We have customers who build rail car bodies and big machine sections on jigs, and they want to stop tying up overhead cranes to shift them. They need a low, battery-driven platform that carries 18 t and moves in any direction: forwards, sideways, diagonally and turning on the spot inside a 6 m bay. One person walks beside it with a radio control. We'd build about 12 a year, and I'd like the build cost under €150,000 each.

The jigs stand on legs with their underside 735 mm above the floor. They have four sockets for 42 mm pegs, 60 mm deep, on a 3,330 x 1,120 mm pattern. The platform drives underneath, lifts the jig at least 20 mm clear within 20 seconds, and carries it off. Keep it under 5.3 m long and 2.1 m wide for the aisles. It should do at least 2.5 km/h loaded, and cope with a 2% ramp and floor joints or dips of up to 10 mm. No wheel may put more than 3.5 t on the floor, because that's what the slabs are good for.

It works indoors, one shift a day, with up to 4 km of loaded travel between charges. The halls have 48 V chargers, so it must run on 48 V. It gets moved between halls by an 8 t crane, so keep its own weight under 7 t and give the crane something to hook onto. A single electrical fault must never stop the emergency stop from working.

**Design reasoning**

**What 18 t on a weak slab means**

I allow 6 t for the vehicle, so 24 t stand on the floor. Four wheels would carry 6 t each and six would carry 4 t, both above the slab's 3.5 t. Eight carry 3 t, or 29.4 kN each, if they share evenly. On a 10 mm joint they only do that if each wheel can move.

The jig sets the height. At 735 mm, the platform must pass below with its pegs up and then rise past that level. That leaves about 630 mm for the deck, and the wheels must fit beneath it.

**Moving in every direction**

Air cushions would leak at the floor joints. Eight steered wheels need eight steering motors and slewing bearings besides the drives, and must twist on the spot under 3 t before the platform can go sideways. I choose Mecanum wheels: free rollers at 45° round the rim, one motor per wheel and no steering. The mix of wheel speeds sets the direction. Eight motors in place of sixteen also serves the cost aim.

Each wheel is 575 mm across with nine rollers, 40° apart. A roller's axis lies 230 mm from the wheel's. When the wheel has turned by half that pitch, the roller touches the floor (287.5 × sin 20° + 230 × tan 20°) / √2 = 129 mm from its own middle. It reaches 156 mm to each side, so the next roller takes over before it ends.

**Sharing the load and lifting it with the same parts**

Rocker beams would share the load between wheels, but the lift would then need four jacks above them, in height I don't have. Instead, each wheel hangs on a swing arm that a hydraulic cylinder pushes down. The two cylinders of a corner are piped together, so both wheels bear the same at rest. While it drives, a valve joins the two front corners and the vehicle stands on three points.

The wheel is 285 mm from the arm's pivot and the cylinder acts 475 mm from it. The cylinder therefore needs 29.4 × 285 / 475 = 17.6 kN parked, and 18.8 kN raised, where its lever has shrunk to 444 mm. A 63 mm bore gives 25 kN at 80 bar.

The stroke of 190 mm moves the deck by 119 mm. The vehicle drives only between 20 and 170 mm of stroke, which is 12 and 106 mm of lift, so each wheel keeps 12 mm of travel either way.

**Drive**

Forwards I allow 2.5% rolling resistance, 5.9 kN, and the ramp adds 4.7 kN. Sideways, on the small rollers, I allow 5%, which makes 16.5 kN with the ramp. An 8 Nm motor through a 100:1 planetary gearbox at 90% gives 720 Nm, so eight wheels push with 8 × 720 / 0.2875 = 20 kN. At 3,000 rpm the wheel turns at 30 rpm, or 3.2 km/h. Each motor has a spring-applied 12 Nm brake.

The contact point wanders across the wheel by 84 mm each way. At the first bearing that bends the hub shaft with 29.4 kN × 250 mm = 7.4 kNm, and the rollers' side thrust at the 1,500 Nm peak adds 5.2 kN × 287.5 mm = 1.5 kNm. A 90 mm shaft in 42CrMo4 sees 124 MPa there; its fatigue strength under the pressed-on bearing has yet to be worked out. It runs in two taper roller bearings.

**Wheels and arms: castings, even at twelve vehicles**

A vehicle needs 16 wheel discs and 8 arms. Milling a 545 mm disc with its roller hollows from solid would waste most of the block. At 192 discs a year, sand casting in A356 pays for its patterns, and only the hub, slots and holes are machined. The arms are sand-cast ductile iron, with 2° of draft and stock on the milled faces.

The 864 roller cores a year are turned from thick steel tube. Polyurethane of 92 Shore A is cured on them, 19.5 mm thick in the middle. An axle's flats lie in slots of the two discs, held by a screw at each end, so one roller lifts out by itself.

**Frame**

At this volume the frame is a weldment of laser-cut S355, with no tooling to pay for. Each corner has a girder of two 15 mm webs. A 20 mm load post stands between them almost under the jig's peg, with the two arm pivots 72.5 mm to each side, so the payload takes a short way to the wheels.

Welding pulls plates out of line. The pivot bosses are therefore bored in line after welding and faced to 186 mm apart for an arm of 185.6 mm. The 4 mm skirts go on last. Blocks tapped M24 behind the end plates take four hoist rings.

A locating disc and peg stand on each corner of the deck. Two diagonal pegs are tall and conical, and find their sockets first; the other two are short.

**Battery, stop circuit and cables**

Lead-acid and lithium both give 48 V. Lithium would be lighter, but the mass limit doesn't ask for it and the cost aim speaks against it. So I take 24 lead-acid cells of 730 Ah, 35 kWh. Four kilometres entirely sideways need 11.8 kN × 4,000 m = 13 kWh at the floor, about 20 kWh from the battery at 65% efficiency. The cells gas while charging, so their bay is closed toward the switchgear and has a fan that the charger runs.

Three stop buttons, the radio and the charging socket each report on two channels. The safety relay opens a contactor in each pole, the drives' torque enable and two rows of relays in series, so one welded contact leaves another to open.

Power runs through a central spine to a distribution box and four amplifiers at each end. Motor cables hang in loops past the arm's pivot, so the swing bends them without pulling. Frameless motors, gearboxes, cylinders, bearings, valves and switchgear are bought; the motors' housings and shafts are turned for them.

**Assembly and service**

The frame is welded upside down on its deck plates. Each arm is built up with hub, gearbox, motor and cylinder, raised into the girder from below and pinned. Then the wheels go on through the skirt's arches, with 5.5 mm all round. Electrics, battery, hydraulics, covers and doors follow. The battery slides out through its door to a stop, where a crane takes it. Changing a gearbox means raising the vehicle and lowering the whole module.

**Check against the brief**

- Payload 18 t: to be proof-loaded. The cylinders need 18.8 of 25 kN.
- Wheel load below 3.5 t: missed in a laden emergency stop, and if the load sits more than about 30 mm off to the left. The mean is 3.0 t. The battery lies on the left, and on three points the rear wheels take all sideways offset, so the rear left ones bear about 3.1 t at rest. Driving sideways with the deck raised shifts 1.5 kN × 343 / 284 = 1.8 kN from one wheel of a pair to the other, which makes 3.3 t. In an emergency stop the brakes shift about 5 kN in the same way, which makes over 3.6 t. A load 60 mm off to the left adds 0.35 t. The valve must join the two left corners instead of the front ones, so that four wheels share this offset: it then adds 0.18 t and halves the battery's share too, so driving on the level comes to about 3.4 t, while the right wheels take what lies off lengthwise. The brakes must bite more softly, which lengthens the stop, but a high load needs more than that: once the drive is cut sideways, the rolling resistance alone throws 11.8 kN × 1,000 / (8 × 763) = 1.9 kN onto each leading wheel for every metre that the common centre of mass lies above the floor. A load chart must therefore limit how high and how far off the middle the load's centre may lie, both for the stop and for the ramp, where driving sideways can also pass 3.5 t. To be weighed.
- Own mass below 7 t: 6 t estimated; to be weighed. With a spreader beam, two of the four 4 t rings could carry it alone.
- Length and width: met, 4,760 of 5,300 mm, and 1,868 of 2,100 mm over the edge strips' screw heads.
- Turning in a 6 m bay: met, 5.1 m swept.
- Passing under the jig: met on a level floor. The tall pegs reach 721 mm, which leaves 14 mm.
- Jig sockets: pattern and depth met, with 42 mm pegs at 2 × 1,665 by 2 × 560 mm, at most 55 mm tall for 60. That all four enter at once isn't shown; it needs the sockets' tolerances from the buyer.
- Lifting 20 mm clear: to be tested. The seats rise to 760 mm, 25 mm above the jig's underside, but the treads may squash by up to 5 mm under the load, and a corner may lag by 1.3 mm. The upper driving stroke must therefore be 173 mm instead of 170, which adds 1.9 mm and leaves 11 mm of wheel travel.
- Lift within 20 s: 150 mm of stroke at 13 mm/s takes 12 s; to be timed.
- Joints and dips of 10 mm: the wheels have 12 mm of travel at both ends of the driving range. Climbing a 10 mm edge sideways, on the small rollers, is to be tested, but isn't shown from a standstill: stiff rollers need 29.4 × tan 34° = 20 kN a wheel, 80 kN for a side, against 42 kN at peak torque. What the soft treads save must be worked out first; if too little, can the buyer ramp such edges?
- Speed 2.5 km/h: 3.2 km/h forwards and sideways, but missed on a 45° diagonal, where only four wheels turn and 3.2 / √2 = 2.3 km/h is left. To ask the buyer: is that enough on a diagonal? If not, the motors must hold their 8 Nm up to 3,000 × 2.5 / 2.3 = 3,260 rpm, with amplifiers for 65 A instead of 60, for a faster gear would leave too little push for the ramp.
- 2% ramp: 20 kN against 16.5 kN sideways; diagonally four wheels give 14 kN against about 13.5 kN. The rolling resistance is assumed; to be tested.
- 4 km per charge: 20 kWh of about 28 usable, and 5 more for as much empty travel; to be tested.
- 48 V: met, 24 cells of 2 V. The buyer has yet to confirm that the halls' chargers suit 730 Ah lead-acid cells and give the fan its 24 V; if not, the cells need a matching charger, or the fan an interlocked supply.
- Single-fault stop: designed in; to be validated.
- €150,000: not costed; parts and labour must be priced before release. One motor per wheel, laser-cut plate, cast discs and lead-acid cells serve it.

Weak spots: the arm is the most highly stressed piece, at an estimated 275 MPa in a laden emergency stop against a yield of about 300, and must be strain-gauged. If it broke, that corner would drop with its load, so it must be cast in austempered ductile iron, whose yield of 500 MPa is 1.8 times that stress; this costs a heat treatment and harder milling. The peg clearance shrinks to about 4 mm if a whole corner stands 10 mm high, and a jig leg in a 10 mm dip would use that up, so the tall pegs must be 10 mm shorter. The right side has no stop button, so there the operator relies on the radio's. It needs a fourth button there, and the safety relay a sixth input. The cells need watering.

**Open points**

The model that follows doesn't have these changes yet.

- Its release waits for the link between the left corners, the softer brakes, the load chart, the arm's iron, the right side's stop button, the longer driving stroke, the shorter pegs, the sums still owed above and the buyer's word on sockets and chargers.
- The diagonal speed waits only for the buyer's answer.

design.py (build123d, millimetres) builds the pieces and their assembly, and ends with product, the parts list, where each made piece names the folder of its shop programs. Its other words: bodies: what moves as one, the first standing still; joins: how the copies of a body hold; joints: a tree, each at 0 in the pose drawn; loops: pins that close a linkage; couples: gears, screws, belts and cables; rolls: how it runs on the floor; cables: drawn only; order: each copy with the way it comes from, and how far; show: about six seconds of the product at work; along: threaded on before the wire is fixed; carries: the load of its use; yearly: how many are made in a year; spec: the ratings, loads, sizes and flows of such a product; drives: what moves each axis; tools: tool points with their payload. Part 1 of 4:

FILE: design.py
"""Omnidirectional heavy-load carrier: eight 575 mm Mecanum wheels on hydraulic swing arms, 18 t payload."""

import math
from collections import defaultdict

from build123d import *


# ---------------------------------------------------------------- body
HALF_LENGTH, HALF_WIDTH, WAIST, CORNER = 2380, 920, 900, 50
DECK, DECK_T, CLEAR = 630, 12, 80
UNDER = DECK - DECK_T
SEAM, COVER_GAP, COVER_JOINT = 370, 2, 970
STEP_X = 960  # where the waist widens, at 45 degrees, to the skirts
SKIRT_X = STEP_X + HALF_WIDTH - WAIST
TANDEM_PITCH, INNER_ROW = 715, 1290
ROWS = (INNER_ROW, INNER_ROW + TANDEM_PITCH)
TANDEM = INNER_ROW + TANDEM_PITCH / 2
ARCH_R, SKIRT_T, SKIRT_BEND, SKIRT_RETURN = 293, 4, 4, 18
LAMP_Z, LAMP_HOLE = 545, 16.2
STRIP_H, STRIP_T, STRIP_Z = 26, 10, 603
SLEEVE_D, SLEEVE_L, SLEEVE_SEAT = 8, 9, 7.7  # a strip's screws tighten on sleeves, and squeeze the rubber by a tenth
END_STRIP_SCREWS = (1045, ROWS[0], TANDEM, ROWS[1], 2230)
STRIP_CLAMP, STEP_STRIP_T = (36, STRIP_H, 1.5), 7
MID_STRIP_SCREWS = (-895, -295, 295, 895)
PAD_X, PAD_Y, PAD_FLATS, PAD_T, PAD_BORE = 1665, 560, 215, 6, 60.5
LOCATOR_D, LOCATOR_T, LOCATOR_CIRCLE, LOCATOR_SINK, PEG_D, PEG_SEAT = 190, 18, 150, 10, 42, 30
CAP_AT, CAP_D = (760, -775), 150
ANTENNA_AT, ANTENNA_SIZE = (2020, -235), (50, 160)
COVER_SCREW_Y, LONG_COVER_SCREWS, SHORT_COVER_SCREWS = 350, (1100, 1690, 2290), (150, 820)

# Frame plates
END_T, BULKHEAD_X, WALL_T, WEB_T = 8, 965, 10, 15
BULKHEAD_Y = WAIST + BULKHEAD_X - STEP_X - SKIRT_T * math.sqrt(2)  # it meets the skirt's return
WEB_FROM, WEB_TO = BULKHEAD_X + WALL_T, HALF_LENGTH - END_T
OUTER_WEB_Y, INNER_WEB_Y = 598, SEAM + WEB_T  # their outboard faces
GIRDER_ROOM = OUTER_WEB_Y - WEB_T - INNER_WEB_Y
DRIVE_SLOT = 216
SPINE_Y, DIVIDER_X, DIVIDER_Y, FLOOR_Y = 55, 300, 888, WAIST - 3
DUCT_X, DUCT_Z, DUCT_H = 635, 520, 150
DUCT, SPINE_WINDOW = (2 * SPINE_Y - 16, DUCT_H), (220, DUCT_H)
RAIL_Z, RAIL_Y = 563, WAIST - 2
LEDGE_W, ANGLE_W, ANGLE_T, ANGLE_Y = 40, 60, 8, 390
POST_T, POST_Z, CROSS_T, CROSS_Z = 20, 330, 12, 340
STAY_T, STAY_Z = 8, (100, 330)
GROMMET_D, GROMMET_L, DUCT_R = 36, 12, 20
HOSE_Z, LINK_Z, SENSOR_Z, LINK_Y, LAMP_WAY_X = 478, 442, 510, 425, 2310
TOW_AT, TOW_BLOCK = (INNER_WEB_Y + GIRDER_ROOM / 2, 430), (GIRDER_ROOM, 100, 25)  # M24, for hoist rings of 4 t
END_STOP_Z, POCKET_D, POCKET_DEPTH, POCKET_T, POCKET_R = 500, 130, 45, 3, 14  # an end's stop button lies 6 behind its face

# ---------------------------------------------------------------- doors
DOOR_T, DOOR_BEND, DOOR_TOP, DOOR_DIP, DOOR_FOOT, DOOR_GAP = 2, 2, 578, 8, 30, 2
DOOR_CREASES = (153, 173, 400, 420)
LONG_DOOR = (-STEP_X + DOOR_GAP, DIVIDER_X - DOOR_GAP)
SHORT_DOOR = (DIVIDER_X + DOOR_GAP, STEP_X - DOOR_GAP)
LOCK_Z, LONG_LOCKS, SHORT_LOCKS = 545, (-716, 56), (432, 828)
LOCK_BORE, LOCK_BAR = 13, (19, 7)
MAGNET_D, MAGNET_Z = 10, LOCK_Z + 23
DOOR_PIN_Y, DOOR_PIN_SEAT, DOOR_PIN_HOLE = WAIST - 21, 7.97, 9
VENT_SIZE, VENT_Z, VENTS_X, VENT_PITCH, VENT_SLOT = (272, 148), 290, (-688, 28), 21, 7
WINDOW_AT, WINDOW_SIZE, WINDOW_R = (744, 390), (236, 140), 15
PANEL_Y, PANEL_T, PANEL_BEND, PANEL_X, PANEL_Z = 850, 6, 6, (620, 872), (275, 465)
PANEL_LAMPS = [(680 + 30 * k, 434) for k in range(4)]
STOP_AT, GAUGE_AT, KEY_AT, HORN_AT, RESET_AT, PLUG_AT = (718, 376), (800, 372), (660, 376), (705, 300), (803, 432), (840, 425)
GAUGE_SUPPLY_AT = (GAUGE_AT[0], GAUGE_AT[1] - 15)  # the gauge's 48 V terminals, on its back
PANEL_SCREWS = [(-PANEL_Y + 125, z) for z in (305, 435)]

# ---------------------------------------------------------------- wheel (z along its axis, inboard from its middle)
WHEEL_R, ROLLERS, ROLLER_R, ROLLER_END_R, ROLLER_HALF = 287.5, 9, 57.5, 31.5, 156
ROLLER_AT = WHEEL_R - ROLLER_R
RELIEF = (41.3, 130)  # radius and z at which the next roller has taken over, and the tread falls away from the wheel's circle
CORE_HALF, LIP_BORE = [(38, 50), (31.5, 128), (30.5, 152)], 56  # radius and z of the steel under the tread
TREAD_COMPOUND = "polyurethane (AU), cross-linked, 92 +-3 Shore A, bonded to the blasted and primed core"
AXLE_D, AXLE_FLAT, AXLE_TIP, AXLE_SCREW, FLAT_FROM, RUN_OUT = 35, 24, 184, 169, 156, 3
ROLLER_BEARING, ROLLER_BEARING_AT = (35, 55, 14, 11.5), 131  # 32907: bore, outside, width, and width of the cup
CORE_TUBE_BORE, CAGE_ROOM = 45, (49, 3)  # diameter and depth of the room that a 32907's cage needs behind its cup
ROLLER_SEAL, COLLAR_L, ROLLER_CLIP = (45, 55, 4), 6, (33, 43, 1.5)  # DIN 471 35 x 1.5
SLOT_PLAY, SCREW_SEAT = 0.2, 22
DISC_D, DISC_FACE, DISC_EDGE, DISC_BACK = 545, 152, 140, 92
DISH_D, DISH_FLOOR_D, HUB_FACE, HUB_BORE, HUB_D = 424, 380, 112, 156, 248
RIBS, RIB_W, RIB_FROM = 6, 18, 134
CARTOUCHE, CARTOUCHE_CIRCLE, CARTOUCHE_AT = (92, 26, 2), 480, 93  # three oval fields, sunk into the rim
DOWEL, DOWEL_AT = (10, 30), 75
STUD_CIRCLE, STUD_L, RING_T = 200, 280, 8
WHEEL_Y = HALF_WIDTH - 5 - DISC_FACE
WHEEL_TURN = {(-1, 1): 66, (-1, 0): 117, (1, 0): 3, (1, 1): 83}

# ---------------------------------------------------------------- hub, gearbox and motor, on the same axis
FLANGE_TO, HUB_BEARING, HUB_BEARINGS_AT = 137, (90, 140, 32, 24), (166, 232)  # 32018 X
SEAL, FLANGE_FILLET = (110, 150, 12), 8
HOUSING_FROM, HOUSING_D, DRIVE_FLANGE_D, DRIVE_CIRCLE = 150, 180, 250, 216
GEARBOX_AT, GEARBOX_FLANGE_T, DRIVE_D, MOTOR_AT = 272, 18, 190, 440
NUT_AT = HUB_BEARINGS_AT[1] + HUB_BEARING[2]
WASHER_T, TAB_SLOT, TAB_SLOT_AT, TAB_DEPTH = 1.75, (10, 0, 36), 277, 3.5  # DIN 5406 MB18
STUB_D, STUB_TO, HUB_KEY, HUB_KEY_AT, HUB_KEY_DEPTH = 80, 375, (22, 14, 80), 332, 9  # two keys DIN 6885 A: 86 MPa at 1500 N m
MOTOR_PILOT, MOTOR_CIRCLE, SHIELD_T, TUBE_L = 130, 165, 16, 125  # IEC 60072 flange FF165
TUBE_AT = MOTOR_AT + SHIELD_T
REAR_AT = TUBE_AT + TUBE_L
BRAKE_AT = REAR_AT + SHIELD_T
CAP_SEAT = BRAKE_AT - 3
STATOR_D, STATOR_BORE, STATOR_AT, STATOR_L, ROTOR_BORE = 135, 80, 478, 80, 32
MOTOR_KEY, MOTOR_KEY_AT, MOTOR_KEY_DEPTH = (8, 7, 36), 414, 4  # DIN 6885 A
BRAKE_KEY, BRAKE_KEY_AT, BRAKE_KEY_DEPTH = (6, 6, 18), 612, 3.5  # DIN 6885 A
BRAKE_D, BRAKE_L, BRAKE_CIRCLE, ENCODER_CIRCLE = 102, 45, 90, 66
ENCODER_AT = BRAKE_AT + BRAKE_L
CAP_FLANGE_T, CAP_TO, CAP_END_T = 8, 700, 6
POWER_SOCKET_AT, SIGNAL_SOCKET_AT, LEAD_HOLE, LEAD_HOLE_D = (-24, 40), (20, -40), (-30, 50), 13
POWER_SOCKET, SIGNAL_SOCKET = (25, 46, 48, 85), (20, 26, 30, 55)  # nipple, body, height, and length of the plug
WAVE_SPRING = (42, 51, 2)
RATIO = 100
# Interference on the diameter: a ball bearing's seat, a pressed one, the rotor's, one that is shrunk or frozen in
SNUG, TIGHT, FIRM, SHRUNK = 0.012, 0.03, 0.05, 0.08
SLIP = 0.02  # play of a bearing ring that must slide
SUNK_HEAD = 2.24  # of a countersunk screw, in diameters

# ---------------------------------------------------------------- swing arm and cylinder
ARM_AT, ARM_RING_D, ARM_RING_T, ARM_TAIL_T, DRAFT = 221, 260, 58, 30, 2
ARM_WEB_Z, BARREL_BLEND, TAIL_BLEND = (-ARM_RING_T / 2, 25), 25, 12  # toward the wheel, the web is flush with the ring
PIVOT, ROD_EYE, TOP_EYE = (285, -50), (-190, -95), (-190, 277.5)  # from the wheel's centre
PIN_HEAD_D, PIN_HEAD_T, PIN_SCREW = 66, 6, 25
BARREL_D, BARREL_Z, EYE_D, TAIL_ROOT, TAIL_HOLE = 130, (-30, 146), 68, (-40, -62), (-139, -84)
PIVOT_D, BUSH_D, BUSH_L, BUSH_FLANGE, PIN_D, PIN_PLAY = 60, 70, 50, 4.8, 25, 0.05
BOSS_D, BOSS_FLANGE_D, BOSS_FLANGE_T = 80, 100, 6  # faced after welding to 186 apart, for an arm of 185.6 over its bushes
CYLINDER_L = TOP_EYE[1] - ROD_EYE[1]
# Both ends of a cylinder bear on a GE25 spherical bearing, which takes the arm's twist of 0.2 degrees: bore, outside, width, width of the outer ring, ball
EYE_BEARING, EYE_CLIP, EYE_SHOULDER_D, PIN_FIT = (PIN_D, 42, 20, 16, 35.5), (37, 44.5, 1.75), 36, 0.03  # DIN 472 42 x 1.75
TOP_EYE_D, TOP_EYE_W, TOP_EYE_GAP, EYE_BOSS_D = 64, 18, 24, 40  # the ball floats by 2 each way, for what welding shifts
CLEVIS_W, CLEVIS_GAP, EYE_SPACER_D = 64, 34, 31
OUTER_WEB_AT, INNER_WEB_AT = WHEEL_Y - OUTER_WEB_Y, WHEEL_Y - SEAM  # the girder's two outside faces
LUG_AT = 2 * ARM_AT - OUTER_WEB_AT - WEB_T
EYE_BOSS_L = LUG_AT - ARM_AT - TOP_EYE_GAP / 2
PIVOT_Z = WHEEL_R + PIVOT[1]
KEEPER_T, KEEPER_H, KEEPER_BITE = 8, 40, 8
KEEPER_Z = PIVOT_Z + PIVOT_D / 2 - KEEPER_BITE
KEEPER_SCREWS = [(TANDEM + x, KEEPER_Z + 25) for x in (-30, 30)]
STROKE, SWING = 190, 24  # they lift the deck by 119
# It drives only between the cylinders' ends, 12 or 106 above its parked height, so that each wheel can rise and fall by 12
RIDE_LOW, RIDE_HIGH = 20, 170

# ---------------------------------------------------------------- battery, electrics and hydraulics
CELL, CELLS, CELL_POST, CELL_POST_H, LINK_W, LINK_T, LUG_L = (198, 191, 402), (6, 4), 48, 10, 36, 8, 40
TRAY_T, TRAY_BEND, TRAY_H, TRAY_PLAY, TRAY_PLATE = 5, 8, 390, 4, 8  # its front and its partition are of the thicker plate
PARTITION_ROOM = TRAY_PLATE + 2 * 3  # with a fillet weld on each side
TRAY_W, TRAY_L = CELL[0] * CELLS[0] + 2 * (TRAY_T + TRAY_PLAY), CELL[1] * CELLS[1] + TRAY_T + PARTITION_ROOM + 1
PARTITION_Y = -(TRAY_L + TRAY_T) / 2
BATTERY_X, BATTERY_BACK = (DIVIDER_X - WALL_T / 2 - BULKHEAD_X) / 2, -(SPINE_Y + WALL_T + 2)
BAY_HALF = BATTERY_X + BULKHEAD_X
SKID_W, SKID_T, SKID_L, SKID_SINK = 60, 10, 802, 2
SKIDS_X = [way * (TRAY_W / 2 - SKID_W / 3) for way in (-1, 1)]  # under the tray's side walls
SKID_SCREWS = [(0, -60), (0, 80 - SKID_L)]
LIFT_EARS, LIFT_EAR_R, LIFT_HOLE_D = [(way * CELL[0], 440) for way in (-1, 1)], 25, 20  # above the cells' lids, for shackles of 2 t
ANCHOR, ANCHOR_OFF, ANCHOR_Z, ANCHOR_THREAD = (22, 30, 80), 13, 160, (29, 34)  # its screw stands so far off the wall, and so high on the tray
CLAMP_EAR_X, CLAMP_EAR_Z, CLAMP_HOLE_D, HOOK_Z, WASHER_M10 = BAY_HALF - 3, (100, 190), 12, 118, (10.5, 20, 2)
GUIDE_W, GUIDE_T, GUIDE_L, GUIDE_Z, TRAY_LUG_L, TRAY_OUT = 22, 12, 815, 300, 300, 500
OUT_STOP = (0, -TRAY_LUG_L - TRAY_OUT - 4)
FILL_SEAT, FILL_REACH, FILL_BARB, WATER_D = (35, 10), 34, 14, 9  # a filling plug's T-piece lies beside the links, just above the lid
COUPLING_AT, COUPLING_BARB, COUPLING_OFF, COUPLING_SCREWS = (-FILL_REACH, 350), 30, 15, [(-24, 22), (24, 22)]
BATTERY_WAY = (-245, 545)
SEAL_WAYS = {"plus": (0, -30), "minus": (0, -4), "charge plus": (-40, 27), "charge minus": (-20, 27), "pilot": (25, 27)}
MAIN_D, BAR_D, END_D, CHARGE_D, PILOT_D, BRANCH_D, FEED_D, HOSE_D = 22, 9, 19, 12, 5, 10, 8, 12
# On the walls of the battery bay: centre y, centre z, width, height, depth
BATTERY_PLUG, CHARGE_SOCKET, FAN = (-620, 531, 200, 56, 100), (-815, 530, 90, 44, 85), (-680, 548, 120, 120, 25)
FAN_HOLE, FAN_PITCH = 115, 105
PLATE_T, PLATE_X, PLATE_Z, PLATE_OFF = 5, (325, 945), (100, 505), 20
PLATE_SCREWS = [(x, z) for x in (345, 925) for z in (120, 420)]
# Switchgear on the mounting plate: centre x, centre z, width, height, depth
GEAR = {"Main fuse": (450, 455, 160, 90, 60), "Pump contactor": (612, 460, 60, 70, 70),
        "Plus contactor": (402, 355, 110, 90, 110), "Minus contactor": (548, 355, 110, 90, 110),
        "Bus block": (480, 258, 220, 84, 60), "Converter": (480, 158, 200, 100, 60), "Safety relay": (690, 305, 68, 100, 115),
        "Motion controller": (805, 445, 170, 100, 65), "Radio receiver": (790, 160, 170, 100, 55)}
EAR = 16  # width of each fixing ear of a bought box
BOARD_AT, BOARD_SIZE, BOARD_T, BOARD_OFF = (845, 303), (180, 140), 1.6, 10
BOARD_PLUGS = {"supply": (-48, -58), "safety": (-55, 58), "channel A": (-70, -14), "channel B": (-70, 20),
               "front brakes": (-12, 58), "rear brakes": (20, 58), "controller": (54, 58)}
BOARD_HOLES = [(x * (BOARD_SIZE[0] / 2 - 5), y * (BOARD_SIZE[1] / 2 - 5)) for x, y in ((-1, -1), (-1, 1), (1, -1), (1, 1), (0, -1))]  # the last backs the fuses
AMP, AMP_Y, AMP_Z, AMP_SCREW = (220, 170, 80), 220, 440, 60
BUS_BOX, CROSS_WAY = (100, 150, 90), (130, 578)
DRIP_SIZE, DRIP_H, DRIP_T, DRIP_AT, FOOT_BLOCK = (640, 1100), 45, 3, (335, 480), (40, 40, 12)  # it holds 29 l
UNIT_Z = CLEAR + DRIP_T + FOOT_BLOCK[2]
TANK, TANK_AT, VALVES, VALVES_AT = (480, 340, 200), (90, 560), (260, 120, 130), (635, 330)
TANK_SCREWS = [(TANK_AT[0] + x * (TANK[0] / 2 - 30), TANK_AT[1] + y * (TANK[1] / 2 + 18)) for x in (-1, 1) for y in (-1, 1)]
VALVE_SCREWS = [(VALVES_AT[0] + x * (VALVES[0] / 2 + 18), VALVES_AT[1]) for x in (-1, 1)]
FOOT_T = 6

# ---------------------------------------------------------------- what lies on the deck
RADIO_AT, RADIO_TURN, STRAP_TURN, RADIO = (2075, -235), 8, -22, (140, 250, 95)
PACK_AT, PACK_TURN = (1935, -745), 22

BASE = (Align.CENTER, Align.CENTER, Align.MIN)
TOP = (Align.CENTER, Align.CENTER, Align.MAX)
HALVES = (Location(), Rot(Z=180))  # the vehicle repeats after half a turn


# ================================================================ helpers
def circle_of(diameter, count, start=0):
    """Points spaced evenly on a bolt circle."""
    angles = [math.radians(start + 360 * k / count) for k in range(count)]
    return [(diameter / 2 * math.cos(a), diameter / 2 * math.sin(a)) for a in angles]


def stepped(start, *steps, edge=0.5, bore=False):
    """Radius and z along a row of (diameter, end) steps. Outside corners are chamfered, except at grooves."""
    rows = [(d / 2, z0, z1) for (d, z1), z0 in zip(steps, (start, *(z for _, z in steps)))]
    way, points = (1 if bore else -1), []
    for k, (r, z0, z1) in enumerate(rows):
        for z, other, inward in ((z0, k - 1, 1), (z1, k + 1, -1)):
            if 0 <= other < len(rows):
                drop, groove = (rows[other][0] - r) * way, rows[other][2] - rows[other][1] < 2
            else:
                drop, groove = 2 * edge, False
            size = min(edge, drop / 2) if r and drop > 0 and not groove else 0
            points += [(r + way * size, z), (r, z + inward * size)][::inward] if size else [(r, z)]
    return points


def half_section(outside, inside=None):
    """The face that is revolved: between an outside and an inside line, or the axis."""
    inside = inside or [(0, outside[0][1]), (0, outside[-1][1])]
    with BuildSketch(Plane.XZ, mode=Mode.PRIVATE) as section:
        Polygon(*outside, *inside[::-1], align=None)
    return section.sketch


def ring_section(bore, outside, z0, z1):
    return half_section([(outside / 2, z0), (outside / 2, z1)], [(bore / 2, z0), (bore / 2, z1)])


def drill(points, d, top, depth, plane=Plane.XY):
    """Flat-bottomed holes, down from the height top of a plane."""
    with Locations(plane.offset(top)), Locations(*points):
        Cylinder(d / 2, depth, align=TOP, mode=Mode.SUBTRACT)


def tap(points, d, core, top, thread, depth, plane=Plane.XY):
    """Blind tapped holes: the thread at its major diameter, and the core hole beyond it."""
    drill(points, d, top, thread, plane)
    drill(points, core, top, depth, plane)


def round_holes(points, d):
    """Holes in the sketch that is open."""
    with Locations(*points):
        Circle(d / 2, mode=Mode.SUBTRACT)


def block(x, y, z, mode=Mode.ADD):
    """A box between three pairs of limits."""
    with Locations((min(x), min(y), min(z))):
        Box(abs(x[1] - x[0]), abs(y[1] - y[0]), abs(z[1] - z[0]), align=Align.MIN, mode=mode)


def oblong(x, y, mode=Mode.ADD, radius=0):
    """A rectangle between two pairs of limits, in the sketch that is open."""
    with Locations((sum(x) / 2, sum(y) / 2)):
        if radius:
            RectangleRounded(abs(x[1] - x[0]), abs(y[1] - y[0]), radius, mode=mode)
        else:
            Rectangle(abs(x[1] - x[0]), abs(y[1] - y[0]), mode=mode)


def around(middle, size):
    return middle - size / 2, middle + size / 2


def folded(path, thickness, radius, plane=Plane.XZ):
    """The section of a bent sheet, from the corners of its middle line and the inner radius."""
    with BuildSketch(plane, mode=Mode.PRIVATE) as section:
        with BuildLine():
            FilletPolyline(*path, radius=radius + thickness / 2)
        trace(line_width=thickness)
    return section.sketch


def keyway(key, at, depth, shaft_d):
    """The seat of a round-ended parallel key, on the +x side of a shaft along z."""
    with BuildSketch(Plane(origin=(shaft_d / 2 - depth, 0, at), x_dir=(0, 0, 1), z_dir=(1, 0, 0)), mode=Mode.PRIVATE) as seat:
        SlotOverall(key[2], key[0])
    return seat.sketch


def hub_keyway(key, depth, shaft_d, z):
    block((0, shaft_d / 2 - depth + key[1] + 0.3), around(0, key[0]), z, Mode.SUBTRACT)


# ================================================================ frame, a weldment of laser-cut plate
LOCATOR_SCREWS = circle_of(LOCATOR_CIRCLE, 8)
PAD_SCREWS = [(PAD_X + x, PAD_Y + y) for x, y in LOCATOR_SCREWS]
PIVOTS = [(ROWS[0] + PIVOT[0], PIVOT_Z), (ROWS[1] - PIVOT[0], PIVOT_Z)]
TOP_PINS = [(ROWS[0] + TOP_EYE[0], WHEEL_R + TOP_EYE[1]), (ROWS[1] - TOP_EYE[0], WHEEL_R + TOP_EYE[1])]
PIN_SCREWS = [(x, z - PIN_SCREW) for x, z in TOP_PINS]
PORT_WAYS = [(x, HOSE_Z) for x, _ in TOP_PINS]
DOOR_PINS = [(way * x, -way * DOOR_PIN_Y) for way in (1, -1) for x in (*LONG_LOCKS, *SHORT_LOCKS)]
AMP_SCREWS = [(y + u * (AMP[0] + EAR) / 2, AMP_Z + v * AMP_SCREW) for y in (-AMP_Y, AMP_Y) for u in (-1, 1) for v in (-1, 1)]
CROSS_HOLES = [(y, CROSS_WAY[1]) for y in (-CROSS_WAY[0], 0, CROSS_WAY[0])]
BUS_BOX_SCREWS = [(u * (BUS_BOX[0] + EAR) / 2, AMP_Z) for u in (-1, 1)]
GEAR_SCREWS = [(x + u * (w + EAR) / 2, z) for x, z, w, _, _ in GEAR.values() for u in (-1, 1)]
BOARD_SCREWS = [(BOARD_AT[0] + x, BOARD_AT[1] + y) for x, y in BOARD_HOLES]
PLUG_SCREWS = [(BATTERY_PLUG[0] + u * (BATTERY_PLUG[2] + EAR) / 2, BATTERY_PLUG[1]) for u in (-1, 1)]
SOCKET_SCREWS = [(u * (CHARGE_SOCKET[2] + EAR) / 2 - CHARGE_SOCKET[0], CHARGE_SOCKET[1]) for u in (-1, 1)]
FAN_SCREWS = [(u * FAN_PITCH / 2 - FAN[0], FAN[1] - u * FAN_PITCH / 2) for u in (-1, 1)]
TRAY_SCREWS, HOOK_HOLES = ([(way * x, z) for way in (-1, 1)] for x, z in ((BAY_HALF - ANCHOR_OFF, ANCHOR_Z), (TRAY_W / 2 + 10, HOOK_Z)))
COUPLING_THREADS = [(COUPLING_AT[0] + x, COUPLING_AT[1] + z) for x, z in COUPLING_SCREWS]
FLOOR_THREADS = [(BATTERY_X + x, BATTERY_BACK + y) for x in SKIDS_X for _, y in SKID_SCREWS]
MAGNETS = [(x, MAGNET_Z) for x in (*LONG_LOCKS, *SHORT_LOCKS)]


def make_deck_end():
    # Each side of the deck is welded from three plates, for the laser's table is 4000 long
    with BuildPart() as plate:
        with BuildSketch():
            Polygon((STEP_X, SEAM), (HALF_LENGTH, SEAM), (HALF_LENGTH, HALF_WIDTH - CORNER), (HALF_LENGTH - CORNER, HALF_WIDTH),
                    (SKIRT_X, HALF_WIDTH), (STEP_X, WAIST), align=None)
            round_holes(PAD_SCREWS, 10)
        extrude(amount=DECK_T)
    return plate.part


def make_deck_middle():
    with BuildPart() as plate:
        with BuildSketch():
            oblong((-STEP_X, STEP_X), (-WAIST, -SEAM))
            round_holes([CAP_AT], CAP_D + 3)
        extrude(amount=DECK_T)
    return plate.part


def web_outline():
    """A girder's web, with a slot for each drive, the seats of the pivot bosses and the lamp cable's hole"""
    with BuildSketch(mode=Mode.PRIVATE) as web:
        oblong((WEB_FROM, WEB_TO), (CLEAR, UNDER))
        for x in ROWS:
            round_holes([(x, WHEEL_R)], DRIVE_SLOT)
            oblong(around(x, DRIVE_SLOT), (0, WHEEL_R), Mode.SUBTRACT)
        round_holes(PIVOTS, BOSS_D + 0.6)
        round_holes([(LAMP_WAY_X, LAMP_Z)], GROMMET_D)
    return web.sketch


def make_outer_web():
    with BuildPart() as web:
        extrude(web_outline(), amount=WEB_T)
        drill(TOP_PINS, PIN_D, WEB_T, WEB_T)
        drill(PIN_SCREWS, 8, WEB_T, WEB_T)
    return web.part


def make_inner_web():
    with BuildPart() as web:
        with BuildSketch():
            add(web_outline())
            for at in PORT_WAYS:  # a spanner reaches the cylinder's unions through it
                cable_window(at, DUCT)
        extrude(amount=WEB_T)
        drill(KEEPER_SCREWS, 10, WEB_T, WEB_T)
    return web.part


BOSS = stepped(-WEB_T, (BOSS_D, 0), (BOSS_FLANGE_D, BOSS_FLANGE_T), edge=1.5), stepped(-WEB_T, (PIVOT_D, BOSS_FLANGE_T), edge=1, bore=True)


def make_pivot_boss():  # its flange takes the arm's thrust, and is faced square to the bore in the welded frame
    with BuildPart() as boss:
        revolve(half_section(*BOSS))
    return boss.part


def cable_window(at, size):
    """An opening for a grommet, in the sketch that is open."""
    oblong(*map(around, at, size), Mode.SUBTRACT, DUCT_R)


def make_bulkhead():
    with BuildPart() as wall:
        with BuildSketch():
            oblong((-BULKHEAD_Y, BULKHEAD_Y), (CLEAR, UNDER))
            cable_window((0, DUCT_Z), DUCT)
            round_holes(PANEL_SCREWS, 8)
            round_holes([(-FAN[0], FAN[1])], FAN_HOLE)  # the high outlet of the battery's bay, or of the pump's
            round_holes(FAN_SCREWS, 4)
            round_holes(SOCKET_SCREWS, 6)
        extrude(amount=WALL_T)
    return wall.part


def make_end_plate():
    with BuildPart() as plate:
        with BuildSketch():
            oblong(around(0, 2 * (HALF_WIDTH - CORNER - 3)), (CLEAR, UNDER))
            round_holes([(way * TOW_AT[0], TOW_AT[1]) for way in (-1, 1)], 26)
            round_holes([(0, END_STOP_Z)], POCKET_D)  # the mouth of a stop button's pocket
        extrude(amount=END_T)
    return plate.part


POCKET_H, STOP_HOLE = POCKET_DEPTH - END_T, 22.5


def make_stop_pocket():  # a spun cup behind the end plate, with its floor on z = 0
    with BuildPart() as cup:
        for grow, mode in ((POCKET_T, Mode.ADD), (0, Mode.SUBTRACT)):
            with BuildSketch(Plane.XZ) as section:
                oblong((0, POCKET_D / 2 + grow), (-grow, POCKET_H))
                fillet(section.vertices().sort_by_distance((POCKET_D, 0, -POCKET_H))[0], POCKET_R + grow)
            revolve(mode=mode)
        drill([(0, 0)], STOP_HOLE, 0, POCKET_T)
    return cup.part


def make_towing_block():  # behind the end plate, in each girder: the vehicle is lifted, lashed and towed by these
    with BuildPart() as pad:
        Box(*TOW_BLOCK, align=BASE)
        drill([(0, 0)], 24, TOW_BLOCK[2], TOW_BLOCK[2])
    return pad.part


def make_spine_web():  # it is shut behind the battery
    with BuildPart() as web:
        with BuildSketch():
            oblong((-BULKHEAD_X, BULKHEAD_X), (CLEAR, UNDER))
            cable_window((DUCT_X, DUCT_Z), SPINE_WINDOW)
            round_holes(PLATE_SCREWS, 8)
        extrude(amount=WALL_T)
    return web.part


def make_spine_rib():  # it ties the spine's webs, and carries the cables and hoses
    with BuildPart() as rib:
        with BuildSketch():
            oblong((-SPINE_Y, SPINE_Y), (CROSS_Z, UNDER - 5))
            cable_window((0, DUCT_Z), DUCT)
        extrude(amount=WALL_T)
    return rib.part


def make_skirt_stay():  # it backs the tongue between two arches
    with BuildPart() as stay:
        with BuildSketch():
            oblong((OUTER_WEB_Y, HALF_WIDTH - SKIRT_T), STAY_Z)
        extrude(amount=STAY_T)
    return stay.part


def make_divider():
    with BuildPart() as wall:
        with BuildSketch():
            oblong((-DIVIDER_Y, -SPINE_Y - WALL_T), (CLEAR, UNDER))
            for width, height in ((ANGLE_W, ANGLE_T), (ANGLE_T, ANGLE_W)):  # it closes round the stringer
                oblong((-ANGLE_Y - 0.5, width - ANGLE_Y + 0.5), (UNDER - height, UNDER), Mode.SUBTRACT)
            oblong((-DIVIDER_Y, DOOR_FOOT + 2 - WAIST), (CLEAR, CLEAR + 15), Mode.SUBTRACT)
            oblong((-DIVIDER_Y, 12 - DIVIDER_Y), (STRIP_Z - 12, UNDER), Mode.SUBTRACT)
            cable_window(BATTERY_WAY, DUCT[::-1])
            round_holes(PLUG_SCREWS, 6)
        extrude(amount=WALL_T)
    return wall.part


def make_floor():
    with BuildPart() as floor:
        with BuildSketch():
            Rectangle(2 * WEB_FROM, 2 * FLOOR_Y)
            round_holes(DOOR_PINS, DOOR_PIN_SEAT)
            round_holes(FLOOR_THREADS, 8)
        extrude(amount=WALL_T)
    return floor.part


def lock_slots(places):
    """Keyholes for the quarter-turn locks, in the sketch that is open."""
    with Locations(*places):
        Circle(LOCK_BORE / 2, mode=Mode.SUBTRACT)
        Rectangle(*LOCK_BAR, mode=Mode.SUBTRACT)


def make_door_rail():
    with BuildPart() as rail:
        with BuildSketch():
            oblong((-BULKHEAD_X, BULKHEAD_X), (RAIL_Z, UNDER))
            for x in (*LONG_LOCKS, *SHORT_LOCKS):
                oblong(around(x, 50), (LOCK_Z - 15, RAIL_Z + 10), radius=8)
            lock_slots([(x, LOCK_Z) for x in (*LONG_LOCKS, *SHORT_LOCKS)])
            round_holes([(x, STRIP_Z) for x in MID_STRIP_SCREWS], 6)
            round_holes(MAGNETS, MAGNET_D + 0.2)
        extrude(amount=WALL_T)
    return rail.part


def make_load_post():
    with BuildPart() as post:
        with BuildSketch():
            oblong((INNER_WEB_Y, INNER_WEB_Y + GIRDER_ROOM), (POST_Z, UNDER))
            round_holes([(LINK_Y, LINK_Z)], GROMMET_D)
        extrude(amount=POST_T)
    return post.part


def make_cross_member():
    with BuildPart() as member:
        with BuildSketch():
            oblong((-SEAM, SEAM), (CROSS_Z, UNDER - DECK_T))
            oblong(around(0, 2 * (SEAM - LEDGE_W - 1)), (CROSS_Z, UNDER))
            round_holes(CROSS_HOLES, GROMMET_D)
            round_holes(AMP_SCREWS + BUS_BOX_SCREWS, 6)
        extrude(amount=CROSS_T)
    return member.part


def make_cylinder_lug():
    high = UNDER - TOP_PINS[0][1]
    with BuildPart() as lug:
        with BuildSketch() as outline:
            Polygon((-70, high), (-25, -32), (25, -32), (70, high), align=None)
            fillet(outline.vertices().group_by(Axis.Y)[0], 20)
            round_holes([(0, 0)], PIN_D)
        extrude(amount=WEB_T)
    return lug.part


def make_eye_boss():  # one on the web and one on the lug carry the top pin close to the cylinder's ball
    with BuildPart() as boss:
        revolve(ring_section(PIN_D, EYE_BOSS_D, 0, EYE_BOSS_L))
    return boss.part


def make_ledge():
    with BuildPart() as ledge:
        with BuildSketch():
            oblong((WEB_FROM, WEB_TO), (SEAM - LEDGE_W, SEAM))
            round_holes([(x, COVER_SCREW_Y) for x in LONG_COVER_SCREWS], 8)
        extrude(amount=DECK_T)
    return ledge.part


STRINGER_SCREWS = [(way * x, ANGLE_Y - COVER_SCREW_Y) for way in (-1, 1) for x in SHORT_COVER_SCREWS]


def make_stringer():  # angle 60 x 60 x 8
    with BuildPart() as angle:
        block((-BULKHEAD_X, BULKHEAD_X), (0, ANGLE_W), (0, ANGLE_T))
        block((-BULKHEAD_X, BULKHEAD_X), (0, ANGLE_T), (0, ANGLE_W))
        drill(STRINGER_SCREWS, 8, ANGLE_T, ANGLE_T)
    return angle.part


def make_skid():  # a slide strip of polyethylene, with a ramp at the door
    with BuildPart() as skid:
        with BuildSketch(Plane.YZ):
            Polygon((-SKID_L, 0), (0, 0), (0, SKID_T), (SKID_T - SKID_L, SKID_T), align=None)
        extrude(amount=SKID_W / 2, both=True)
        with Locations(Plane.XY.offset(SKID_T)), Locations(*SKID_SCREWS):
            CounterSinkHole(4.5, 9 + SKID_SINK, counter_sink_angle=90)
    return skid.part


def make_guide_rail():  # it keeps the battery from tipping as it is drawn out, and a screw in it is the stop
    with BuildPart() as rail:
        block(around(0, GUIDE_W), (-GUIDE_L, 0), (0, GUIDE_T))
        drill([OUT_STOP], 8, GUIDE_T, GUIDE_T)
    return rail.part


def make_tray_anchor():  # welded to a wall of the battery's bay; an ear of the tray is screwed to its end, steel on steel
    width, height, length = ANCHOR
    with BuildPart() as anchor:
        block((-ANCHOR_OFF, width - ANCHOR_OFF), around(0, height), (-length, 0))
        tap([(0, 0)], 10, 8.5, 0, *ANCHOR_THREAD)
    return anchor.part


def make_pad():
    with BuildPart() as pad:
        with BuildSketch():
            RegularPolygon(PAD_FLATS / 2, 8, major_radius=False, rotation=22.5)
            round_holes([(0, 0)], PAD_BORE)
            round_holes(LOCATOR_SCREWS, 11)
        extrude(amount=PAD_T)
    return pad.part


def make_cap_seat():
    with BuildPart() as seat:
        revolve(ring_section(CAP_D - 30, CAP_D + 40, 0, PAD_T))
    return seat.part


def skirt_path(hand):
    """Middle line of a skirt from above: the return at the waist, the face, and the cut corner."""
    mid, lean = SKIRT_T / 2, SKIRT_T / 2 * math.tan(math.radians(22.5))
    inner, outer = SKIRT_X + lean, HALF_LENGTH - CORNER - lean
    back, corner = SKIRT_RETURN - 0.6, CORNER - 0.6
    return [(x, hand * z) for x, z in ((inner - back, mid + back), (inner, mid), (outer, mid), (outer + corner, mid + corner))]


def lamp_plane(hand):
    """The outside of a skirt's cut corner, at the lamp."""
    return Plane(origin=(HALF_LENGTH - CORNER / 2, LAMP_Z, hand * CORNER / 2), x_dir=(0, 1, 0), z_dir=(1, 0, -hand))


def skirt_cuts():
    with BuildSketch(mode=Mode.PRIVATE) as cuts:
        for x in ROWS:
            with Locations((x, WHEEL_R)):
                Circle(ARCH_R)
            oblong(around(x, 2 * ARCH_R), (0, WHEEL_R))
        with Locations(*[(x, STRIP_Z) for x in END_STRIP_SCREWS]):
            Circle(3.5)
    return cuts.sketch


def make_skirt(hand):
    with BuildPart() as skirt:
        extrude(folded(skirt_path(hand), SKIRT_T, SKIRT_BEND, Plane.XZ.offset(-CLEAR)), amount=UNDER - CLEAR, dir=(0, 1, 0))
        extrude(skirt_cuts(), amount=2 * SKIRT_T, both=True, mode=Mode.SUBTRACT)
        drill([(0, 0)], LAMP_HOLE, 0, SKIRT_T + 1, lamp_plane(hand))
    return skirt.part


def make_left_hand_skirt():
    return make_skirt(1)


def make_right_hand_skirt():
    return make_skirt(-1)


# ================================================================ covers, doors and deck fittings
def cover_screws(xs):
    return [(x, way * COVER_SCREW_Y) for x in xs for way in (-1, 1)]


def deck_cover(x, screws, antenna=False):
    with BuildPart() as cover:
        with BuildSketch():
            oblong(x, around(0, 2 * (SEAM - COVER_GAP)))
            if antenna:
                oblong(*map(around, ANTENNA_AT, [size + 1 for size in ANTENNA_SIZE]), Mode.SUBTRACT, 6.5)
        extrude(amount=DECK_T)
        with Locations(Plane.XY.offset(DECK_T)), Locations(*cover_screws(screws)):
            CounterSinkHole(4.5, 9, counter_sink_angle=90)
    return cover.part


def make_front_cover():
    return deck_cover((COVER_JOINT + 1, HALF_LENGTH), LONG_COVER_SCREWS)


def make_rear_cover():
    return deck_cover((COVER_JOINT + 1, HALF_LENGTH), LONG_COVER_SCREWS, antenna=True)


def make_middle_cover():
    return deck_cover((1, COVER_JOINT - 1), SHORT_COVER_SCREWS)


def make_deck_cap():
    with BuildPart() as cap:
        Cylinder(CAP_D / 2, DECK_T, align=BASE)
    return cap.part


# A door lies with x up the vehicle, y along it and z inward. Its middle band is pressed in between two creases.
DOOR_PATH = [(CLEAR + DOOR_T / 2, DOOR_FOOT), (CLEAR + DOOR_T / 2, DOOR_T / 2),
             *zip(DOOR_CREASES, (DOOR_T / 2 + dip for dip in (0, DOOR_DIP, DOOR_DIP, 0))), (DOOR_TOP, DOOR_T / 2)]


def vent_slots(middle):
    """Centre and length of each slanted slot of a vent."""
    half_w, half_h = ((size - VENT_SLOT) / 2 for size in VENT_SIZE)
    count = int((half_w + half_h - VENT_SLOT) / VENT_PITCH)
    for k in range(-count, count + 1):
        low, high = max(-half_h, k * VENT_PITCH - half_w), min(half_h, k * VENT_PITCH + half_w)
        up = (low + high) / 2
        yield (VENT_Z + up, middle + k * VENT_PITCH - up), (high - low) * math.sqrt(2)


def door_cuts(locks, vents=(), window=False):
    with BuildSketch(mode=Mode.PRIVATE) as cuts:
        with Locations(*[(LOCK_Z, y) for y in locks]):
            Circle(LOCK_BORE / 2)
            Rectangle(*LOCK_BAR[::-1])
        for middle in vents:
            for at, length in vent_slots(middle):
                with Locations(at):
                    SlotCenterToCenter(length, VENT_SLOT, rotation=-45)
        if window:
            oblong(*map(around, WINDOW_AT[::-1], WINDOW_SIZE[::-1]), radius=WINDOW_R)
    return cuts.sketch


def door(span, locks, **openings):
    with BuildPart() as leaf:
        extrude(folded(DOOR_PATH, DOOR_T, DOOR_BEND, Plane.XZ.offset(-span[0])), amount=span[1] - span[0], dir=(0, 1, 0))
        extrude(door_cuts(locks, **openings), amount=DOOR_FOOT, mode=Mode.SUBTRACT)
        drill([(y, WAIST - DOOR_PIN_Y) for y in locks], DOOR_PIN_HOLE, CLEAR + DOOR_T, DOOR_T, Plane.YZ)  # for the floor's pins
    return leaf.part


def make_vented_door():
    return door(LONG_DOOR, LONG_LOCKS, vents=VENTS_X)


def make_panel_door():
    return door(SHORT_DOOR, SHORT_LOCKS, window=True)


def make_plain_door():
    return door(SHORT_DOOR, SHORT_LOCKS)


END_STRIP, MID_STRIP = (SKIRT_X, HALF_LENGTH - CORNER), (-STEP_X + DOOR_GAP, STEP_X - DOOR_GAP)


def strip(span, screws):
    with BuildPart() as rubber:
        block(span, around(0, STRIP_H), around(0, STRIP_T))
        drill([(x, 0) for x in screws], SLEEVE_SEAT, STRIP_T / 2, STRIP_T)
    return rubber.part


def make_end_strip():
    return strip(END_STRIP, END_STRIP_SCREWS)


def make_middle_strip():
    return strip(MID_STRIP, MID_STRIP_SCREWS)


STEP_STRIP_L = (SKIRT_X - MID_STRIP[1]) * math.sqrt(2)


def make_step_strip():  # mitred, where the waist widens
    half = STEP_STRIP_T / 2
    with BuildPart() as rubber:
        with BuildSketch():
            Polygon((-half, -half), (STEP_STRIP_L - half, -half), (STEP_STRIP_L + half, half), (half, half), align=None)
        extrude(amount=STRIP_H / 2, both=True)
    return rubber.part


def make_strip_clamp():  # above each wheel
    with BuildPart() as clamp:
        with BuildSketch():
            RectangleRounded(*STRIP_CLAMP[:2], 3)
            round_holes([(0, 0)], 6.6)
        extrude(amount=STRIP_CLAMP[2])
    return clamp.part


LOCATOR = (stepped(1 - PAD_T, (PAD_BORE - 0.5, 0), (LOCATOR_D, LOCATOR_T), edge=2),
           stepped(1 - PAD_T, (PEG_SEAT, LOCATOR_T), edge=1.3, bore=True))
PEG_SHANK, PEG_ROOT = PEG_SEAT + 2 * TIGHT, 1.2
PEG_FOOT = stepped(-20, (PEG_SHANK, 0), (PEG_D, 28), edge=1.5)[:-2]
SHORT_PEG = [*PEG_FOOT, (PEG_D / 2, 24), (PEG_D / 2 - 4, 28)]  # its chamfer catches what the tall peg's cone leaves
TALL_PEG = [*PEG_FOOT, (PEG_D / 2, 18), (13, 53), (11, 55)]


def make_locating_disc():
    with BuildPart() as disc:
        revolve(half_section(*LOCATOR))
        drill(LOCATOR_SCREWS, 11, LOCATOR_T, LOCATOR_T)
        drill(LOCATOR_SCREWS, 17, LOCATOR_T, LOCATOR_SINK)
    return disc.part


def make_peg(line):
    with BuildPart() as peg:
        revolve(half_section(line))
        fillet(peg.edges().filter_by(GeomType.CIRCLE).sort_by_distance((0, 0, 0))[0], PEG_ROOT)
    return peg.part


def make_short_peg():
    return make_peg(SHORT_PEG)


def make_tall_peg():
    return make_peg(TALL_PEG)


# ================================================================ sheet metal in the bays
# The panel lies with x along the vehicle, y up and z outward. It slants back to a flange on the bulkhead.
PANEL_SLANT = BULKHEAD_X - PANEL_T / 2 - PANEL_X[1]
PANEL_PATH = [(PANEL_X[0], -PANEL_T / 2), (PANEL_X[1], -PANEL_T / 2),
              (PANEL_X[1] + PANEL_SLANT, -PANEL_T / 2 - PANEL_SLANT), (PANEL_X[1] + PANEL_SLANT, -145)]


def panel_cuts():
    with BuildSketch(mode=Mode.PRIVATE) as cuts:
        for places, d in (([STOP_AT, KEY_AT, HORN_AT], 22.5), ([GAUGE_AT], 52.5), ([RESET_AT, PLUG_AT], 16.2), (PANEL_LAMPS, 8.2)):
            with Locations(*places):
                Circle(d / 2)
    return cuts.sketch


def make_control_panel():
    with BuildPart() as panel:
        extrude(folded(PANEL_PATH, PANEL_T, PANEL_BEND, Plane.XZ.offset(-PANEL_Z[0])), amount=PANEL_Z[1] - PANEL_Z[0], dir=(0, 1, 0))
        extrude(panel_cuts(), amount=-PANEL_T, mode=Mode.SUBTRACT)
        drill([(z, -PANEL_Y - y) for y, z in PANEL_SCREWS], 9, BULKHEAD_X, PANEL_T, Plane.YZ)
    return panel.part


def make_mounting_plate():
    with BuildPart() as plate:
        with BuildSketch():
            oblong(PLATE_X, PLATE_Z, radius=6)
            round_holes(PLATE_SCREWS, 9)
            round_holes(GEAR_SCREWS, 5)
            round_holes(BOARD_SCREWS, 3)
        extrude(amount=PLATE_T)
    return plate.part


def channel_path(width, height, thickness):
    half, mid = (width - thickness) / 2, thickness / 2
    return [(-half, height), (-half, mid), (half, mid), (half, height)]


def channel_inside(width, height, thickness, bend):
    """The outline of a plate that is welded all round into a channel."""
    with BuildSketch(mode=Mode.PRIVATE) as outline:
        oblong(around(0, width - 2 * thickness), (thickness, height))
        fillet(outline.vertices().group_by(Axis.Y)[0], bend)
    return outline.sketch


def make_battery_tray():
    # Its bottom spans 390 between three cross plates, at 50 MPa; they hand the cells' weight to the side walls, which stand on the skids
    with BuildPart() as tray:
        extrude(folded(channel_path(TRAY_W, TRAY_H, TRAY_T), TRAY_T, TRAY_BEND), amount=TRAY_L, dir=(0, -1, 0))
    return tray.part


def make_tray_partition():  # the crane lifts the battery by its two ears, at 35 MPa with a hoist factor of 1.5
    with BuildPart() as partition:
        with BuildSketch() as outline:
            add(channel_inside(TRAY_W, TRAY_H, TRAY_T, TRAY_BEND))
            for x, z in LIFT_EARS:
                oblong(around(x, 2 * LIFT_EAR_R), (TRAY_H, z))
            with Locations(*LIFT_EARS):
                Circle(LIFT_EAR_R)
            fillet(outline.vertices().filter_by(lambda v: abs(v.Y - TRAY_H) < 0.01 and abs(v.X) < 2 * CELL[0]), TRAY_PLATE)
            round_holes(LIFT_EARS, LIFT_HOLE_D)
        extrude(amount=TRAY_PLATE)
    return partition.part


def make_tray_front():  # each ear has a hole for its screw, and one for the hook that draws the battery out
    seam = 2  # of the channel's end stays bare, for the corner weld
    with BuildPart() as front:
        with BuildSketch():
            add(channel_inside(TRAY_W, TRAY_H, seam, TRAY_BEND + TRAY_T - seam))
            oblong(around(0, 2 * CLAMP_EAR_X), CLAMP_EAR_Z, radius=6)
            round_holes(TRAY_SCREWS + HOOK_HOLES, CLAMP_HOLE_D)
            round_holes(COUPLING_THREADS, 5)
        extrude(amount=TRAY_PLATE)
    return front.part


def make_tray_lug():  # it runs under a guide rail
    with BuildPart() as lug:
        block(around(0, GUIDE_W), (-TRAY_LUG_L, 0), (0, GUIDE_T))
    return lug.part


def make_tray_end():
    with BuildPart() as end:
        extrude(channel_inside(TRAY_W, TRAY_H, TRAY_T, TRAY_BEND), amount=TRAY_T)
    return end.part


def make_drip_tray():
    with BuildPart() as tray:
        extrude(folded(channel_path(DRIP_SIZE[0], DRIP_H, DRIP_T), DRIP_T, DRIP_T), amount=DRIP_SIZE[1] / 2, both=True)
    return tray.part


def make_drip_tray_end():
    with BuildPart() as end:
        extrude(channel_inside(DRIP_SIZE[0], DRIP_H, DRIP_T, DRIP_T), amount=DRIP_T)
    return end.part

def make_foot_block():  # welded into the drip tray, so that no screw pierces it
    with BuildPart() as foot:
        Box(*FOOT_BLOCK, align=BASE)
        drill([(0, 0)], 10, FOOT_BLOCK[2], FOOT_BLOCK[2])
    return foot.part


def make_relay_board():
    with BuildPart() as board:
        with BuildSketch():
            Rectangle(*BOARD_SIZE)
            round_holes(BOARD_HOLES, 3.2)
        extrude(amount=BOARD_T)
    return board.part


# ================================================================ Mecanum wheel
STUDS = circle_of(STUD_CIRCLE, 6)
TIE_HOLES, TIE_THREADS = circle_of(STUD_CIRCLE, 3, 30), circle_of(STUD_CIRCLE, 3, -30)
TIE_THREAD = 28
# Each disc carries one dowel, which enters the other disc
DOWEL_SEAT, DOWEL_HOLE = (circle_of(STUD_CIRCLE, 1, way * DOWEL_AT) for way in (1, -1))
DOWEL_DEPTH, DOWEL_PLAY = DOWEL[1] / 2 + 2, 0.03


def roller_plane(hand):
    """At the middle of the first roller: x points away from the wheel's axis, z along the roller."""
    return Plane(origin=(ROLLER_AT, 0, 0), x_dir=(1, 0, 0), z_dir=(0, hand, 1))


def rim_screw_plane(hand, end=1):
    """Under the head of the screw that holds an end of the first roller's axle."""
    roller = roller_plane(hand)
    return Plane(origin=roller.from_local_coords((0, -hand * end * SCREW_SEAT, end * AXLE_SCREW)), x_dir=(1, 0, 0), z_dir=roller.y_dir * -hand * end)


def scallop(hand):
    """The cast hollow in which a roller's end turns."""
    roller = roller_plane(hand)
    with BuildPart(mode=Mode.PRIVATE) as hollow:
        for along, r in ((60, ROLLER_R + 5.5), (ROLLER_HALF + 3, ROLLER_END_R + 8.5)):
            with BuildSketch(roller.offset(along)) as section:
                oblong((-r, 100), (-hand * r, hand * 100))
                fillet(section.vertices().sort_by_distance((0, 0, 0))[0], r)
        loft()
        fillet(hollow.faces().sort_by(Axis(roller.origin, roller.z_dir))[-1].edges(), 4)
    return hollow.part


def rib():
    """One rib of the dish, from the hub to the top of its slope."""
    with BuildPart(mode=Mode.PRIVATE) as web:
        with BuildSketch(Plane.XZ):
            Polygon((RIB_FROM - 12, HUB_FACE - 6), (DISH_FLOOR_D / 2, HUB_FACE - 6), (DISH_D / 2 + 3, DISC_FACE - 6), (DISH_D / 2 - 3, DISC_FACE - 3), align=None)
        extrude(amount=RIB_W / 2, both=True)
        fillet(web.edges().sort_by(SortBy.LENGTH)[-2:], 5)
    return web.part


def disc_casting(hand, stock=0):
    """The disc as it is cast, with stock on the bore and on both faces of the hub."""
    bore, hub, rim = HUB_BORE / 2 - stock, HUB_D / 2, DISC_D / 2
    boss = [(hub + 2 + stock, HUB_FACE), (hub + 1, HUB_FACE + stock)] if stock else []
    with BuildPart() as disc:
        with BuildSketch(Plane.XZ) as section:
            Polygon((bore, -stock), (hub - 2, -stock), (hub + 2, DISC_BACK), (rim - 2, DISC_BACK), (rim, DISC_EDGE), (rim - 10, DISC_FACE),
                    (DISH_D / 2, DISC_FACE), (DISH_FLOOR_D / 2, HUB_FACE), *boss, (bore, HUB_FACE + stock), align=None)
            fillet(section.vertices().sort_by_distance((hub + 2, DISC_BACK, 0))[0], 24)
            fillet(section.vertices().filter_by(lambda v: DISH_FLOOR_D / 2 - 1 < v.X < DISH_D / 2 + 1), 6)
        revolve()
        with PolarLocations(0, RIBS):
            add(rib())
        with PolarLocations(0, ROLLERS):
            add(scallop(hand), mode=Mode.SUBTRACT)
        with BuildSketch(Plane.XY.offset(DISC_FACE)):
            with PolarLocations(CARTOUCHE_CIRCLE / 2, 3, hand * CARTOUCHE_AT):
                SlotOverall(*CARTOUCHE[:2], rotation=90)
        extrude(amount=-CARTOUCHE[2], taper=30, mode=Mode.SUBTRACT)
    return disc.part


def axle_slot_plane(hand):
    """Floor of the first axle slot: x along the roller, z away from the wheel's axis."""
    roller = roller_plane(hand)
    return Plane(origin=roller.from_local_coords((-AXLE_FLAT / 2, hand * SLOT_PLAY / 2, 0)), x_dir=roller.z_dir, z_dir=(1, 0, 0))


def make_disc(hand):
    with BuildPart() as disc:
        add(disc_casting(hand))
        chamfer(disc.edges().filter_by(GeomType.CIRCLE).filter_by(lambda e: abs(e.radius - HUB_BORE / 2) < 0.01), 1)
        drill(STUDS, 17.5, HUB_FACE, HUB_FACE)
        drill(TIE_HOLES, 14.5, HUB_FACE, HUB_FACE)
        drill(TIE_THREADS, 14.5, HUB_FACE, HUB_FACE - TIE_THREAD)
        drill(TIE_THREADS, 12, HUB_FACE, HUB_FACE)
        for holes, way in ((DOWEL_SEAT, -1), (DOWEL_HOLE, 1)):
            drill(holes, DOWEL[0] + way * DOWEL_PLAY, DOWEL_DEPTH, DOWEL_DEPTH)
            drill(holes, DOWEL[0] - 0.2, DOWEL_DEPTH + 1, DOWEL_DEPTH + 1)
        for k in range(ROLLERS):
            turn = Rot(Z=360 * k / ROLLERS)
            with BuildSketch(turn * axle_slot_plane(hand).location):
                with Locations((AXLE_TIP + SLOT_PLAY / 2 - 30, 0)):
                    SlotOverall(60, AXLE_FLAT + SLOT_PLAY)
            extrude(amount=60, mode=Mode.SUBTRACT)
            seat = Plane(turn * rim_screw_plane(hand).location)
            drill([(0, 0)], 18, 40, 40, seat)
            drill([(0, 0)], 11, 0, SCREW_SEAT - AXLE_FLAT / 2 + 1, seat)
    return disc.part


def make_left_hand_disc():
    return make_disc(1)


def make_right_hand_disc():
    return make_disc(-1)


def make_hub_ring():
    with BuildPart() as ring:
        with BuildSketch():
            Circle(HUB_D / 2)
            round_holes([(0, 0)], HUB_BORE)
            round_holes(STUDS, 17.5)
            round_holes(TIE_HOLES + TIE_THREADS, 13.5)
        extrude(amount=RING_T)
    return ring.part


def barrel_section(inside):
    """Half section between the roller's outline and an inside line."""
    with BuildSketch(Plane.XZ, mode=Mode.PRIVATE) as section:
        with BuildLine():
            crown = ThreePointArc((RELIEF[0], -RELIEF[1]), (ROLLER_R, 0), RELIEF)
            Polyline(crown @ 0, (ROLLER_END_R, -ROLLER_HALF), *inside, (ROLLER_END_R, ROLLER_HALF), crown @ 1)
        make_face()
    return section.sketch


def both_halves(half):
    return [*[(r, -z) for r, z in half[::-1]], *half]


CORE, CORE_END = both_halves(CORE_HALF), CORE_HALF[-1][1]
CUP_SEAT, CAGE_FLOOR = ROLLER_BEARING[1] - SHRUNK, ROLLER_BEARING_AT - CAGE_ROOM[1]
CORE_BORE = stepped(-CORE_END, (CUP_SEAT, -ROLLER_BEARING_AT), (CAGE_ROOM[0], -CAGE_FLOOR), (CORE_TUBE_BORE, CAGE_FLOOR),
                    (CAGE_ROOM[0], ROLLER_BEARING_AT), (CUP_SEAT, CORE_END), bore=True)
AXLE_SHOULDER = ROLLER_BEARING_AT + ROLLER_BEARING[2]
AXLE_GROOVE = (AXLE_SHOULDER + COLLAR_L, AXLE_SHOULDER + COLLAR_L + ROLLER_CLIP[2] + 0.1)
AXLE = stepped(-AXLE_TIP, (AXLE_D - SLIP, -AXLE_GROOVE[0]), (ROLLER_SEAL[0], -AXLE_SHOULDER), (AXLE_D - SLIP, AXLE_GROOVE[0]),
               (ROLLER_CLIP[0], AXLE_GROOVE[1]), (AXLE_D - SLIP, AXLE_TIP))
SETTING_RING = stepped(0, (ROLLER_SEAL[0], COLLAR_L)), stepped(0, (AXLE_D + SLIP, COLLAR_L), bore=True)


def make_tread():
    # Its crown lies on the wheel's circle, and a lip holds each end of the core. 29 kN squeeze it by under a quarter, at 7 to 9 MPa.
    # Its compound is a millable polyurethane, which is pressed and cured hot on the core as other rubbers are. No softer one will do.
    with BuildPart() as tread:
        revolve(barrel_section(both_halves([*CORE_HALF, (LIP_BORE / 2, CORE_END), (LIP_BORE / 2, ROLLER_HALF)])))
    return tread.part


def make_roller_core():
    with BuildPart() as core:
        revolve(half_section(CORE, CORE_BORE))
    return core.part


def make_roller_axle():  # 29 kN bend it by 160 MPa at most, so it has no thread, and its flats end in radii
    half = AXLE_FLAT / 2
    with BuildPart() as axle:
        revolve(half_section(AXLE))
        for plane in (Plane.YZ, Plane.XZ):
            with BuildSketch(plane):
                with Locations(*[(u * (half + AXLE_D / 2), v * (FLAT_FROM + AXLE_D)) for u in (-1, 1) for v in (-1, 1)]):
                    RectangleRounded(AXLE_D, 2 * AXLE_D, RUN_OUT)
            extrude(amount=AXLE_D, both=True, mode=Mode.SUBTRACT)
        with BuildSketch(Plane.YZ):
            SlotOverall(2 * AXLE_TIP, AXLE_FLAT, rotation=90)
            Rectangle(2 * AXLE_D, 2 * (FLAT_FROM + RUN_OUT))
        extrude(amount=AXLE_D, both=True, mode=Mode.INTERSECT)
        drill([(0, way * AXLE_SCREW) for way in (-1, 1)], 10, half, AXLE_FLAT, Plane.XZ)
    return axle.part


def make_setting_ring():  # ground to the length that sets the play of the roller's bearings; a seal runs on it
    with BuildPart() as ring:
        revolve(half_section(*SETTING_RING))
    return ring.part


# ================================================================ hub and swing arm
DRIVE_SCREWS = circle_of(DRIVE_CIRCLE, 8, 22.5)
ARM_FACE = ARM_AT + ARM_RING_T / 2
HUB_THREAD = (NUT_AT - 2, NUT_AT + 20)  # M90 x 2
